**Background**

A wooden toy works wants a bead track puzzle for its export range. It is a flat board, held in both hands, with two closed loops of coloured balls. The player runs the balls round with a fingertip, passes some from one loop to the other, and tries to sort the colours again. Shops want a quiet toy with no loose pieces. It should sell at a middle price, so cost matters, but a track that jams or a ball that comes out would matter more.

The works saws, planes, moulds, turns, routs under CNC, drills, sands, prints and varnishes. It buys in small wooden, metal, plastic and textile parts.

**Goals**

- At least 28 balls in all, in two colours, equal numbers of each.
- Every exchange between the loops passes the same number of balls, at least three.
- A fingertip reaches the balls all round both loops.
- Moving the balls, or any other part that the player moves, takes 5 N at most, with the board level or tilted.

**Constraints**

- Volume: 20,000 a year.
- Size: at most 155 mm wide, 135 mm front to back and 28 mm high, for two small hands.
- Mass: at most 260 g.
- Age three and over, to EN 71 and ASTM F963. No ball may come out when the board is turned over, shaken or dropped.
- Any part that the player moves must stand 150 N of thumb pressure from above or below, and 100 N when forced against the end of its travel.
- Used indoors, in homes that are dry in winter and humid in summer. The moving parts must stay free through the year.
- No batteries and no tools. The puzzle mates with nothing else.

The designer's answer:

## What the brief really asks

Three things can ruin this toy: a ball that escapes, an exchange that takes the wrong number of balls, and wood that swells and jams. The loads are 150 N up or down on a moving part and 100 N against its stop.

## Passing balls between the loops

| Choice | Option | Outcome |
|---|---|---|
| Exchange | Two loops that cross | Loses. Where two 10.5 mm slots cross at right angles, the corners lie 5.25 × √2 = 7.4 mm from the centre. A ball of 6 mm radius falls out. |
| | A slider with a straight piece of track that both loops share | Chosen. The lips run unbroken along every track, and the slider's length fixes the number of balls. |
| Frame | One board with a window | Loses. The slider needs guides at both ends, so it is 53 mm long over its tongues and can't enter a 48.5 mm window. One grain direction would also leave two sides with short grain. |
| | Four blocks, glued up round the slider | Chosen. Grain follows each side, and every track has open ends for cutters and balls. |
| Ball | 15 mm | Loses. The same loops would cover 147 mm of the 155 mm width. The walls left would be 4 mm, no thicker than the edge radius. |
| | 12 mm | Chosen. The board is 137 x 120 mm, with walls of at least 9.6 mm outside the tracks. |

The slider holds four balls, each outer straight four and each bend five. A closed loop therefore has 4 + 4 + 5 + 5 = 18 balls. The total is 14 + 14 + 4 = 32, 16 of each colour.

## Making each loop close on four balls

The straights are 48.5 mm long for 48 mm of balls. A bend spans 42 mm and rises 18.5 mm, which gives a centre-line radius of 21.2 mm and an arc of 165.5°. Five balls take 5 × 32.9 = 164.7° of it, so 0.3 mm is left. The loop's slack is 2 × 0.5 + 2 × 0.3 = 1.6 mm on the centre line, and a little under 4 mm if the balls hug the outer wall. That is below a ball's radius, so the slider takes four.

Ball size matters here: 18 balls that are each 0.1 mm small add 1.8 mm. I buy them graded to ±0.1 mm after coating, and mixed so that a set averages 12.0 mm.

## A track that lets a finger in and no ball out

The tunnel is 12.7 mm wide with a 10.5 mm mouth. That is 1.4 mm less than the smallest ball, of 11.9 mm. Even when such a ball lies against one wall, 0.4 mm off centre, the opposite lip overlaps it by 5.95 − 5.25 − 0.4 = 0.3 mm. The ball's top rests 0.4 mm below the frame's top and 0.9 mm below the slider's, within a fingertip's reach.

The floor is a shallow vee, the walls are upright and the lips are bevelled at 45°. Stock vee, T-slot and dovetail cutters make this section in bends and straights alike. Above the bevel the frame's lip keeps a square land of 2 to 2.4 mm, not a feather edge.

## Slider, stops and gates

The inner track ends lie 10.5 mm either side of the middle, so the stroke is 21 mm. The slider is 43 mm wide in a 64 mm opening, and its side meets a side block just where the tracks line up. No separate stop is needed.

The same slider closes the idle loop. At a stop its edge reaches 0.5 mm past the idle track's centre line. Only 5.9 mm of that tunnel stays open, too little for a ball. In the middle position it shuts both loops.

A tongue at each end, 3 mm thick and 2.5 mm long, runs in a groove 3.5 mm high and 3 mm deep. The slider is 48 mm long between end blocks 48.5 mm apart. Its grain and the side blocks' grain both run along that length, where wood hardly moves, so the 0.5 mm clearance, less the varnish, lasts through the year. The slider rides 0.5 mm clear of the table and stands as much above the frame.

A ball left across a joint would block the slider. Shallow ramps under the lips ease it off if it is only slightly across. Measured from the track's centre line, they rise 2.5 mm in 20 on the slider (7°) and 2 mm in 10 on the frame (11°). The tunnel takes the deepest part, which leaves 1.7 and 0.7 mm at its walls. The frame's ramps are 20 mm wide on tracks 21 mm apart, so they can't be much longer.

## Strength where the thumbs press

I let one end take the whole 150 N, spread over the tongue's width.

- **Tongue:** 150 × 2.5 / (43 × 3² / 6) = 6 MPa along the grain, where beech stands about 100.
- **Groove floor,** 6 mm thick: 150 × 3 / (43 × 6² / 6) = 1.7 MPa across the grain, where beech stands about 7. This is the weakest place, and a thumb on one corner of the slider sets its size. A thumb 15 mm wide, flush with the corner, presses 7.5 mm from the tongue's end. Only 3 × 7.5 = 22.5 mm of the tongue then bears, at its end twice as hard as on average: 2 × 150 × 3 / (22.5 × 6² / 6) = 6.7 MPa. The far tongue's share and the floor beyond the tongue's end are left out, and both ease it; the groove's sharp inner corner is left out too, and makes it worse. So the groove must become 2.5 mm deep and the tongue 2 mm long, which gives 5.6 MPa and adds no mass worth counting. The model doesn't have this yet. A 4.5 mm floor with a groove 4 mm deep would see 16 MPa. Each millimetre of floor costs about 11 g, and 8 g are left.
- **Groove roof:** only 2.7 mm under the vee, but 16 mm between the tracks. That 8.3 mm nose alone would see 150 × 3 / (8.3 × 16² / 6) = 1.3 MPa. Where a corner pressed from below stands under a track, the roof spans 12.7 mm along the grain, held at both ends, and sees 150 × 12.7 / 8 / (3 × 2.7² / 6) = 65 MPa, or 78 MPa once the groove is only 2.5 mm deep, where beech stands about 100. Its bending across the grain, at the groove's root, is still to be worked out.
- **Dowels:** with the slider at a stop and the thumb on its outer corner, the nearer pair takes 150 × 76.5 / 104 = 110 N. That is 55 N each, or 2 MPa in shear, where beech stands about 10.
- **Stop:** 100 N at the top of a side block's inner bar gives 100 × 11 / (48.5 × 14.15² / 6) = 0.7 MPa, against 7 across the grain. Its four dowels lie 18 mm lower, in pairs 16 mm apart. Each takes 25 N sideways and 100 × 18 / (2 × 16) = 56 N up or down, together 2.2 MPa in shear.

The groove, the dowels and the track stack up to 25.5 mm. Using the full 28 mm would add about 22 g and break the mass limit.

## Pieces and how they are made

| Piece | Count | Material | Process and what it asks |
|---|---|---|---|
| End block | 2 | Beech, grain left to right | Sawn from planed strip and CNC-routed; lower edge rounded in a second set-up; holes bored in a jig. Undercutting tools can't lift through the lips, so both bends run out at the joint face. The groove ends on the cutter's 8 mm radius, beyond the tongue's travel. |
| Side block | 2 | Beech, grain front to back | Strip with its lower edge already rounded, routed in one set-up, bored in a jig. One section throughout, with the track cut by the same cutters at the same heights as in the end blocks. |
| Slider | 1 | Beech, grain front to back | Stop faces, tongues, track and ramps in one set-up, so the stops stay true to the track. |
| Balls | 32 | Maple, dyed red or clear, varnished to EN 71-3 | Bought, 12 mm, undrilled. |
| Dowels | 8 | Beech, fluted, 6 x 25 | Bought, two to a joint. |

Beech is hard and fine-grained enough for thin lips. The blocks and slider get a thin varnish; the dowel holes stay bare for glue. Two 13.5 mm holes give a 25 mm dowel 2 mm of spare depth, and an 8 mm countersink takes surplus PVA. The butt faces stay dry, so no glue reaches the track or groove.

## Closing the frame round the balls

1. Glue four dowels into the back end block and roll five balls into each bend.
2. Press on both side blocks, then set the slider's tongue in its groove.
3. Feed four balls into each side block and four into the slider.
4. Fit the front end block with dowels and ten balls in the same way.
5. Press it on with everything lying flat. The slider's free end has sunk 0.5 mm to the table; a 1 mm chamfer under the tongue lifts it into the groove.

## Check against the brief

| Target | Verdict |
|---|---|
| 28 balls, two equal colours | Met: 32, 16 of each |
| Same number each exchange, at least three | Met: four, for sets in which each colour averages 12.0 mm, as the slack of under 4 mm is less than a ball's 6 mm radius |
| Fingertip reaches all balls | Met: open 10.5 mm mouth all round, balls no more than about 1 mm down |
| 5 N at most, level or tilted | Missed when a ball lies well across a joint, below. Otherwise the slider needs about 0.035 kg × 9.81 × 0.45 = 0.15 N on a level board and, with its weight added, at most 0.5 N on a tilted one; the row is to be tested |
| 155 x 135 x 28 mm | Met: 137 x 120 x 26 mm |
| 260 g | Not shown: 317 cm³ × 0.72 + 20 g balls + 4 g dowels = about 252 g, before varnish and glue. Beech varies, and a toy that averages more than (260 − 24) / 317 = 0.74 g/cm³ is too heavy, so the planed strips are weighed and heavy ones paired with light ones. Finished toys still have to be weighed, and strips too heavy to pair left out |
| No ball comes out | Met by the overlap when turned over; shaking, drops and the rest of EN 71 and ASTM F963 to be tested |
| 150 N and 100 N | For the slider, 100 N met (2.2 of about 10 MPa), and 150 N over the tongue's width too (1.7 of about 7 MPa). On one corner 150 N isn't shown until the groove is changed and its roof worked out; that press, which comes close to what the groove floor stands, and the same loads on the balls, to be tested |
| Free through the year | Slider's clearance met by grain direction: 48 mm of beech moves about 0.005 mm per point of moisture, against 0.5 mm less the varnish. Alignment, and the row's slack as the balls swell, to be tested |
| Middle price, 20,000 a year | Not costed; routing time and the price of graded balls have to be worked out |
| Quiet, no loose pieces | Balls captive, as above. Noise not shown: wood knocks on wood, so it has to be measured before the track's shape is settled |

Weak spots, all of them still open:

- On a tilted board all the slack gathers at one joint. A ball about 2 mm or more across it can wedge the slider if friction is high, from about 0.45 by estimate. A row that stops with a ball half across a joint blocks the slider even on a level board. The player must level the board or nudge the row. Before release the track floors must be shaped so that a row rolls clear of the joints, and the ramps so that they ease off any ball that a tilted board still leaves across one, all at 5 N. The shapes have to be found by test, and may make the toy noisier.
- If every ball in a set, or of one colour, is 11.9 mm, the slack along the outer wall passes 5 mm and four is no longer certain. Each colour's 16 balls must be measured in a row before they are fed in.
- Upside down, the slider drops by its 0.5 mm play and its track is out of line by as much. The shaking and drop tests must cover the joints that way up.
- Across the grain, the slider and side block shift the line-up at a stop by about (21.5 + 20) × 0.3 % = 0.12 mm per point of moisture. Five points use up the 0.6 mm of play round a 12.1 mm ball, so the wood must be machined midway between its winter and summer moisture.
- There is no detent. The slider slides when the board is tilted sideways, and a thumb must hold it at its stop. If small children can't do so in trials, it needs a detent that yields below 5 N.

The model below still has smooth tracks with the ramps above. They hold up release, since a blocked slider fails the 5 N. So does its 3 mm deep groove, which has to be changed and its roof worked out for the press on one corner.

design.py (build123d, millimetres) builds the pieces and their assembly, and ends with product, the parts list, where each made piece names the folder of its shop programs. Its other words: bodies: what moves as one, the first standing still; joins: how the copies of a body hold; joints: a tree, each at 0 in the pose drawn; holds_by: the pair that keeps a setting, or hand, or load; stops: copies that meet at the end of a range; order: each copy with the way it comes from, and how far; show: about six seconds of the product at work; carries: the load of its use; yearly: how many are made in a year; spec: the ratings, loads, sizes and flows of such a product.

FILE: design.py
"""Two-loop sliding bead puzzle: a dowelled beech frame, a slider and 32 captive balls."""
from math import asin, copysign, cos, radians, sin, tan

from build123d import *


# Frame
WIDTH, LENGTH, THICK = 137, 120, 25.5
CORNER_R, TOP_R, BOTTOM_R = 22, 4, 2

# Track: a tunnel under a narrower mouth, whose lips keep the balls in
BALL_D = 12  # stock wooden ball, graded to 0.1 either way after coating, and mixed so that a set averages this size
TUNNEL_W, MOUTH = 12.7, 10.5
FLOOR_Z, WALL_H = 14.5, 7.5
VEE_W, VEE_ANGLE = 8, 30
STRAIGHT = 48.5  # four balls and their slack; a whole loop has 1.6 on its centre line and 3.6 along its outer wall
SPAN, RISE = 42, 18.5  # centre line of a bend: five balls and their slack, a little short of a half circle
THROW = 10.5  # from the middle to either stop, where the slider's track closes a loop

# Lead-ins, half width and depth: shallow ramps under the lips, which ease a ball off the joint as the slider leaves its stop
SLIDER_LEAD, FRAME_LEAD = (20, 2.5), (10, 2)
LEAD_LIP = 2  # the wood that stays above them

# Slider and its guides
SLIDER_W, SLIDER_R = 43, 1
SLIDER_Z = 0.5  # it rides clear of the table, and so much above the frame
PLAY = 0.5  # running clearance before varnish
TONGUE_T, TONGUE_L = 3, 2.5
TONGUE_CHAMFER = 1  # lifts the tongue into its groove as the frame is closed
GROOVE_Z = 6  # the floor under the groove bears a hard thumb on one corner of the slider
GROOVE_DEPTH, GROOVE_R = 3, 8  # it runs out beyond the stops

# Stock fluted beech dowel 6 x 25, two to a joint
DOWEL_D, DOWEL_L, DOWEL_CHAMFER = 6, 25, 1
FLUTES, FLUTE_R = 12, 0.4
DOWEL_XS, DOWEL_Z, DOWEL_DEPTH = (44, 60), 7.5, 13.5
TRAP_D = 8  # countersink that takes up spare glue

END_D = (LENGTH - STRAIGHT) / 2
BEND_R = (SPAN**2 / 4 + RISE**2) / (2 * RISE)
BEND_X, BEND_Y = THROW + SPAN / 2, RISE - BEND_R  # a bend's centre, from the middle of the joint face
TRACK_X = THROW + SPAN
VEE_Z = FLOOR_Z - VEE_W / 2 * tan(radians(VEE_ANGLE))
STOP_X = THROW + SLIDER_W / 2
SIDE_W = WIDTH / 2 - STOP_X
SLIDER_L = STRAIGHT - PLAY
GROOVE_H = TONGUE_T + PLAY
DOWELS = [(side * x, DOWEL_Z) for side in (-1, 1) for x in DOWEL_XS]
SIDE_DOWELS = [(x - TRACK_X, DOWEL_Z) for x in DOWEL_XS]
UP = (Align.CENTER, Align.MIN)


def track_section(x):
    lip_z = FLOOR_Z + WALL_H
    half = [(VEE_W / 2, FLOOR_Z), (TUNNEL_W / 2, FLOOR_Z), (TUNNEL_W / 2, lip_z),
            (MOUTH / 2, lip_z + (TUNNEL_W - MOUTH) / 2), (MOUTH / 2, SLIDER_Z + THICK)]
    with BuildSketch() as section:
        with Locations((x, 0)):
            Polygon((0, VEE_Z), *half, *[(-u, z) for u, z in half[::-1]], align=None)
    return section.sketch


def lead_in(half, depth):
    with BuildSketch() as notch:
        Polygon((-half, 0), (half, 0), (0, depth), align=None)
    return notch.sketch


def make_end_block():
    """Two bends and the guide groove. The joint face lies on y = 0, the grain along x."""
    with BuildPart() as block:
        with BuildSketch() as plan:
            Rectangle(WIDTH, END_D, align=UP)
            fillet(plan.vertices().group_by(Axis.Y)[-1], CORNER_R)
        extrude(amount=THICK)
        for level, r in ((-1, TOP_R), (0, BOTTOM_R)):
            fillet(block.edges().group_by(Axis.Z)[level].sort_by(Axis.Y)[1:], r)  # all round but the joint face
        for x in (-BEND_X, BEND_X):
            with BuildSketch(Plane.XZ.offset(-BEND_Y)):
                add(track_section(x + BEND_R))
            revolve(axis=Axis((x, BEND_Y, 0), (0, 0, 1)), revolution_arc=180, mode=Mode.SUBTRACT)
        with BuildSketch(Plane.XY.offset(FLOOR_Z)):
            with Locations((-THROW, 0), (THROW, 0)):
                add(lead_in(*FRAME_LEAD))
        extrude(amount=THICK - LEAD_LIP - FLOOR_Z, mode=Mode.SUBTRACT)
        with BuildSketch(Plane.XY.offset(GROOVE_Z)):
            with Locations((0, GROOVE_DEPTH - GROOVE_R)):
                SlotCenterToCenter(2 * STOP_X, 2 * GROOVE_R)
        extrude(amount=GROOVE_H, mode=Mode.SUBTRACT)
        with Locations(Plane.XZ):
            with Locations(DOWELS):
                CounterSinkHole(DOWEL_D / 2, TRAP_D / 2, DOWEL_DEPTH, 90)
    return block.part


def make_side_block():
    """An outer straight, with its track on x = 0 and the grain along y. Its inner face stops the slider."""
    with BuildPart() as block:
        with BuildSketch(Plane.XZ) as section:
            with Locations((STOP_X - TRACK_X, 0)):
                Rectangle(SIDE_W, THICK, align=Align.MIN)
            for level, r in ((-1, TOP_R), (0, BOTTOM_R)):
                fillet(section.vertices().group_by(Axis.Y)[level].sort_by(Axis.X)[-1], r)
            add(track_section(0), mode=Mode.SUBTRACT)
        extrude(amount=STRAIGHT / 2, both=True)
        with Locations([Location((x, end * STRAIGHT / 2, z), (-90 * end, 0, 0)) for end in (-1, 1) for x, z in SIDE_DOWELS]):
            CounterSinkHole(DOWEL_D / 2, TRAP_D / 2, DOWEL_DEPTH, 90)
    return block.part


def make_slider():
    """The straight that both loops share. The grain runs along y, through both tongues."""
    with BuildPart() as slider:
        with BuildSketch(Plane.XY.offset(GROOVE_Z)):
            Rectangle(SLIDER_W, SLIDER_L + 2 * TONGUE_L)
        extrude(amount=TONGUE_T)
        chamfer(slider.edges().filter_by(Axis.X).group_by(Axis.Z)[0], TONGUE_CHAMFER)
        with BuildSketch(Plane.XY.offset(SLIDER_Z)):
            RectangleRounded(SLIDER_W, SLIDER_L, SLIDER_R)
        extrude(amount=THICK)
        with BuildSketch(Plane.XZ):
            add(track_section(0))
        extrude(amount=SLIDER_L / 2, both=True, mode=Mode.SUBTRACT)
        with BuildSketch(Plane.XY.offset(FLOOR_Z)):
            with Locations(Location((0, -SLIDER_L / 2)), Location((0, SLIDER_L / 2), 180)):
                add(lead_in(*SLIDER_LEAD))
        extrude(amount=SLIDER_Z + THICK - LEAD_LIP - FLOOR_Z, mode=Mode.SUBTRACT)
    return slider.part


def make_ball():
    with BuildPart() as ball:
        Sphere(BALL_D / 2)
    return ball.part


def make_dowel():
    with BuildPart() as dowel:
        Cylinder(DOWEL_D / 2, DOWEL_L)
        chamfer(dowel.edges().filter_by(GeomType.CIRCLE), DOWEL_CHAMFER)
        with PolarLocations(DOWEL_D / 2, FLUTES, start_angle=180 / FLUTES):
            Cylinder(FLUTE_R, DOWEL_L, mode=Mode.SUBTRACT)
    return dowel.part


IN_BEND, IN_STRAIGHT = 5, 4  # balls; a closed loop has twice as many of each
STEP, SWING = STRAIGHT / IN_STRAIGHT, 2 * asin(SPAN / 2 / BEND_R) / IN_BEND  # from one ball's place to the next
# The balls stand as high as they ride when they are pushed up the vee against a wall, 0.2 above their rest
BALL_Z = VEE_Z + BALL_D / 2 / cos(radians(VEE_ANGLE)) + (TUNNEL_W - BALL_D) / 2 * tan(radians(VEE_ANGLE))


def bend_centre(side, end):
    return Vector(side * BEND_X, end * (STRAIGHT / 2 + BEND_Y), BALL_Z)


def place(side, k):
    """The k-th place of the closed left (-1) or right (1) loop, anticlockwise from where it leaves the slider."""
    half, k = divmod(k, IN_BEND + IN_STRAIGHT)
    way = -side if half % 2 else side
    if k < IN_BEND:
        angle = (k - (IN_BEND - 1) / 2) * SWING
        return bend_centre(side, -way) + Vector(sin(angle), -cos(angle)) * way * BEND_R
    return Vector(side * BEND_X + way * SPAN / 2, way * ((k - IN_BEND + 0.5) * STEP - STRAIGHT / 2), BALL_Z)


def names(piece, *numbers):
    return [f"{piece}-{n}" for n in numbers]


# To each side belong two balls in the slider, at places -2 and -1, and the 14 in its own track
RED, PALE = (names(colour, *range(1, 17)) for colour in ("Red ball", "Pale ball"))
ROWS = {-1: PALE[14:] + RED[:14], 1: RED[14:] + PALE[:14]}
HOME = {ball: place(side, k) - Vector(side * THROW * (k < 0), 0) for side, row in ROWS.items() for k, ball in enumerate(row, -2)}

if __name__ == "__main__":
    end_block, side_block, ball, dowel = make_end_block(), make_side_block(), make_ball(), make_dowel()
    assembly = Compound(children=[
        Location((0, STRAIGHT / 2, 0)) * end_block,  # End block-1
        Location((0, -STRAIGHT / 2, 0), (0, 0, 180)) * end_block,  # End block-2
        Location((-TRACK_X, 0, 0), (0, 0, 180)) * side_block,  # Side block-1
        Location((TRACK_X, 0, 0)) * side_block,  # Side block-2
        Location() * make_slider(),  # Slider-1
        *[Location(HOME[name]) * ball for name in RED],  # Red ball
        *[Location(HOME[name]) * ball for name in PALE],  # Pale ball
        *[Location((x, end * STRAIGHT / 2, z), (90, 0, 0)) * dowel for end in (1, -1) for x, z in DOWELS],  # Dowel
    ])


# The balls are loose beads in their track: each slides along its straight, or swings about its bend's centre, and all 18 of a
# closed loop move together. A joint reaches to the next place, where the ball would take over the next ball's joint
def advance(side):
    """The joint values of the 18 balls, one behind the other, when this loop has been pushed on by one place."""
    inner, outer = ROWS[-side][:2]
    move = {f"{outer}.slide": -STEP, inner: -STEP}
    for k, ball in enumerate(ROWS[side], -2):
        here, there = place(side, k), place(side, k + 1)
        centre = bend_centre(side, copysign(1, (here + there).Y))
        move[f"{ball}.turn" if k == -1 else ball] = STEP if here.X == there.X else (here - centre).get_angle(there - centre)
    return move


def ball_joints(side):
    moves = list(advance(side).items())
    for k, ball in enumerate(ROWS[side], -2):
        here, there = place(side, k), place(side, k + 1)
        (_, reach), (ahead, clear) = moves[k + 4], moves[(k + 5) % len(moves)]
        joint = {"name": ball, "on": "slider" if k < 0 else "frame", "moves": ball, "slack": True, "range": [0, reach],
                 "after": {"shift": side * THROW, ahead: clear}}
        if here.X == there.X:
            joint |= {"type": "slide", "at": HOME[ball], "axis": (there - here).normalized()}
        else:
            joint |= {"type": "hinge", "at": bend_centre(side, copysign(1, (here + there).Y)) + HOME[ball] - here, "axis": [0, 0, 1]}
        if k == -2:  # the slider's balls also slide the other way, with the other loop
            joint["range"] = [-STEP, STEP]
            joint["after"][ROWS[-side][0]] = STEP
        if k == -1:
            joint |= {"type": "turn-slide", "axis": [0, -side, 0], "about": [0, 0, 1], "range": {"slide": [-STEP, 0], "turn": [0, reach]}}
            joint["after"][ROWS[side][0]] = -STEP
        yield joint


def play():
    """The slider closes each loop in turn, and a ball of the other colour is pushed into it and fetched back."""
    for side in (-1, 1):
        yield {"move": {"shift": side * THROW}, "seconds": 0.9}
        yield {"move": advance(side), "seconds": 1}
        yield {"move": dict.fromkeys(advance(side), 0), "seconds": 0.8}
    yield {"move": {"shift": 0}, "seconds": 0.6}


def load_bends(end):
    """Five balls are rolled into each bend of the back (1) or front (-1) block through its inner end."""
    for side, row in ROWS.items():
        centre = bend_centre(side, end)
        inner_end = Vector(side * THROW, end * STRAIGHT / 2, BALL_Z)
        for ball in row[2:][::side * end][-IN_BEND:]:
            angle = (HOME[ball] - centre).get_angle(inner_end - centre)
            yield {"put": [ball], "from": [0, -end, 0], "travel": BALL_D, "turn": {"at": centre, "axis": [0, 0, side * end], "angle": angle}}


def from_front(copies, travel):
    return [{"put": [copy], "from": [0, -1, 0], "travel": travel} for copy in copies]


product = {
    "name": "Two-loop sliding bead puzzle",
    "yearly": 20000,
    "pieces": {
        "End block": {"folder": "end_block", "material": "beech", "finish": "beech"},
        "Side block": {"folder": "side_block", "material": "beech", "finish": "beech"},
        "Slider": {"folder": "slider", "material": "beech", "finish": "beech"},
        "Red ball": {"bought": "wooden ball 12, maple, undrilled, dyed red and varnished to EN 71-3", "material": "maple", "finish": "#e8141e paint", "grams": 0.63},
        "Pale ball": {"bought": "wooden ball 12, maple, undrilled, clear varnished to EN 71-3", "material": "maple", "finish": "maple", "grams": 0.63},
        "Dowel": {"bought": "wood dowel 6 x 25, beech, fluted", "material": "beech", "finish": "beech", "grams": 0.47},
    },
    "bodies": {"frame": ["End block-1"], "slider": ["Slider-1"], **{ball: [ball] for ball in HOME}},
    "joins": [  # PVA is metered into the bare dowel holes; the butt faces stay dry, so that none is squeezed into the track or the groove
        [f"Dowel-{k + 1}", block, "glue"] for k in range(2 * len(DOWELS)) for block in (f"End block-{k // 4 + 1}", f"Side block-{k // 2 % 2 + 1}")],
    "joints": [
        {"name": "shift", "type": "slide", "on": "frame", "moves": "slider", "at": [0, 0, GROOVE_Z], "axis": [1, 0, 0], "range": [-THROW, THROW],
         "holds_by": "hand"},  # no detent: it lies still on a level board, and a thumb holds it to its stop in play
        *ball_joints(-1), *ball_joints(1)],
    "stops": [
        {"joint": "shift", "at": -THROW, "between": ["Slider-1", "Side block-1"]},
        {"joint": "shift", "at": THROW, "between": ["Slider-1", "Side block-2"]}],
    "order": [
        {"put": ["End block-1"]},
        {"put": names("Dowel", 1, 2, 3, 4), "from": [0, -1, 0], "travel": DOWEL_L},
        *load_bends(1),
        *from_front(["Side block-1", "Side block-2", "Slider-1"], DOWEL_L),
        *from_front(RED[5:9] + PALE[8:4:-1] + names("Pale ball", 16, 15) + RED[14:], STRAIGHT + BALL_D),
        {"group": "front", "steps": [
            {"put": ["End block-2"]},
            {"put": names("Dowel", 5, 6, 7, 8), "from": [0, 1, 0], "travel": DOWEL_L},
            *load_bends(-1)]},
        *from_front(["@front"], DOWEL_L)],
    "show": list(play()),
    "carries": [{"on": ["Slider-1"], "newtons": 150}],  # two thumbs pressing hard
    "spec": {"size": [WIDTH, LENGTH, THICK + SLIDER_Z], "grams": 252,
             "loads": [{"joint": "shift", "newtons": 100},  # the slider forced against a stop
                       {"on": "Slider-1", "newtons": 150, "way": [0, 0, 1], "at": [0, 0, SLIDER_Z]}]},  # thumbs from below
}
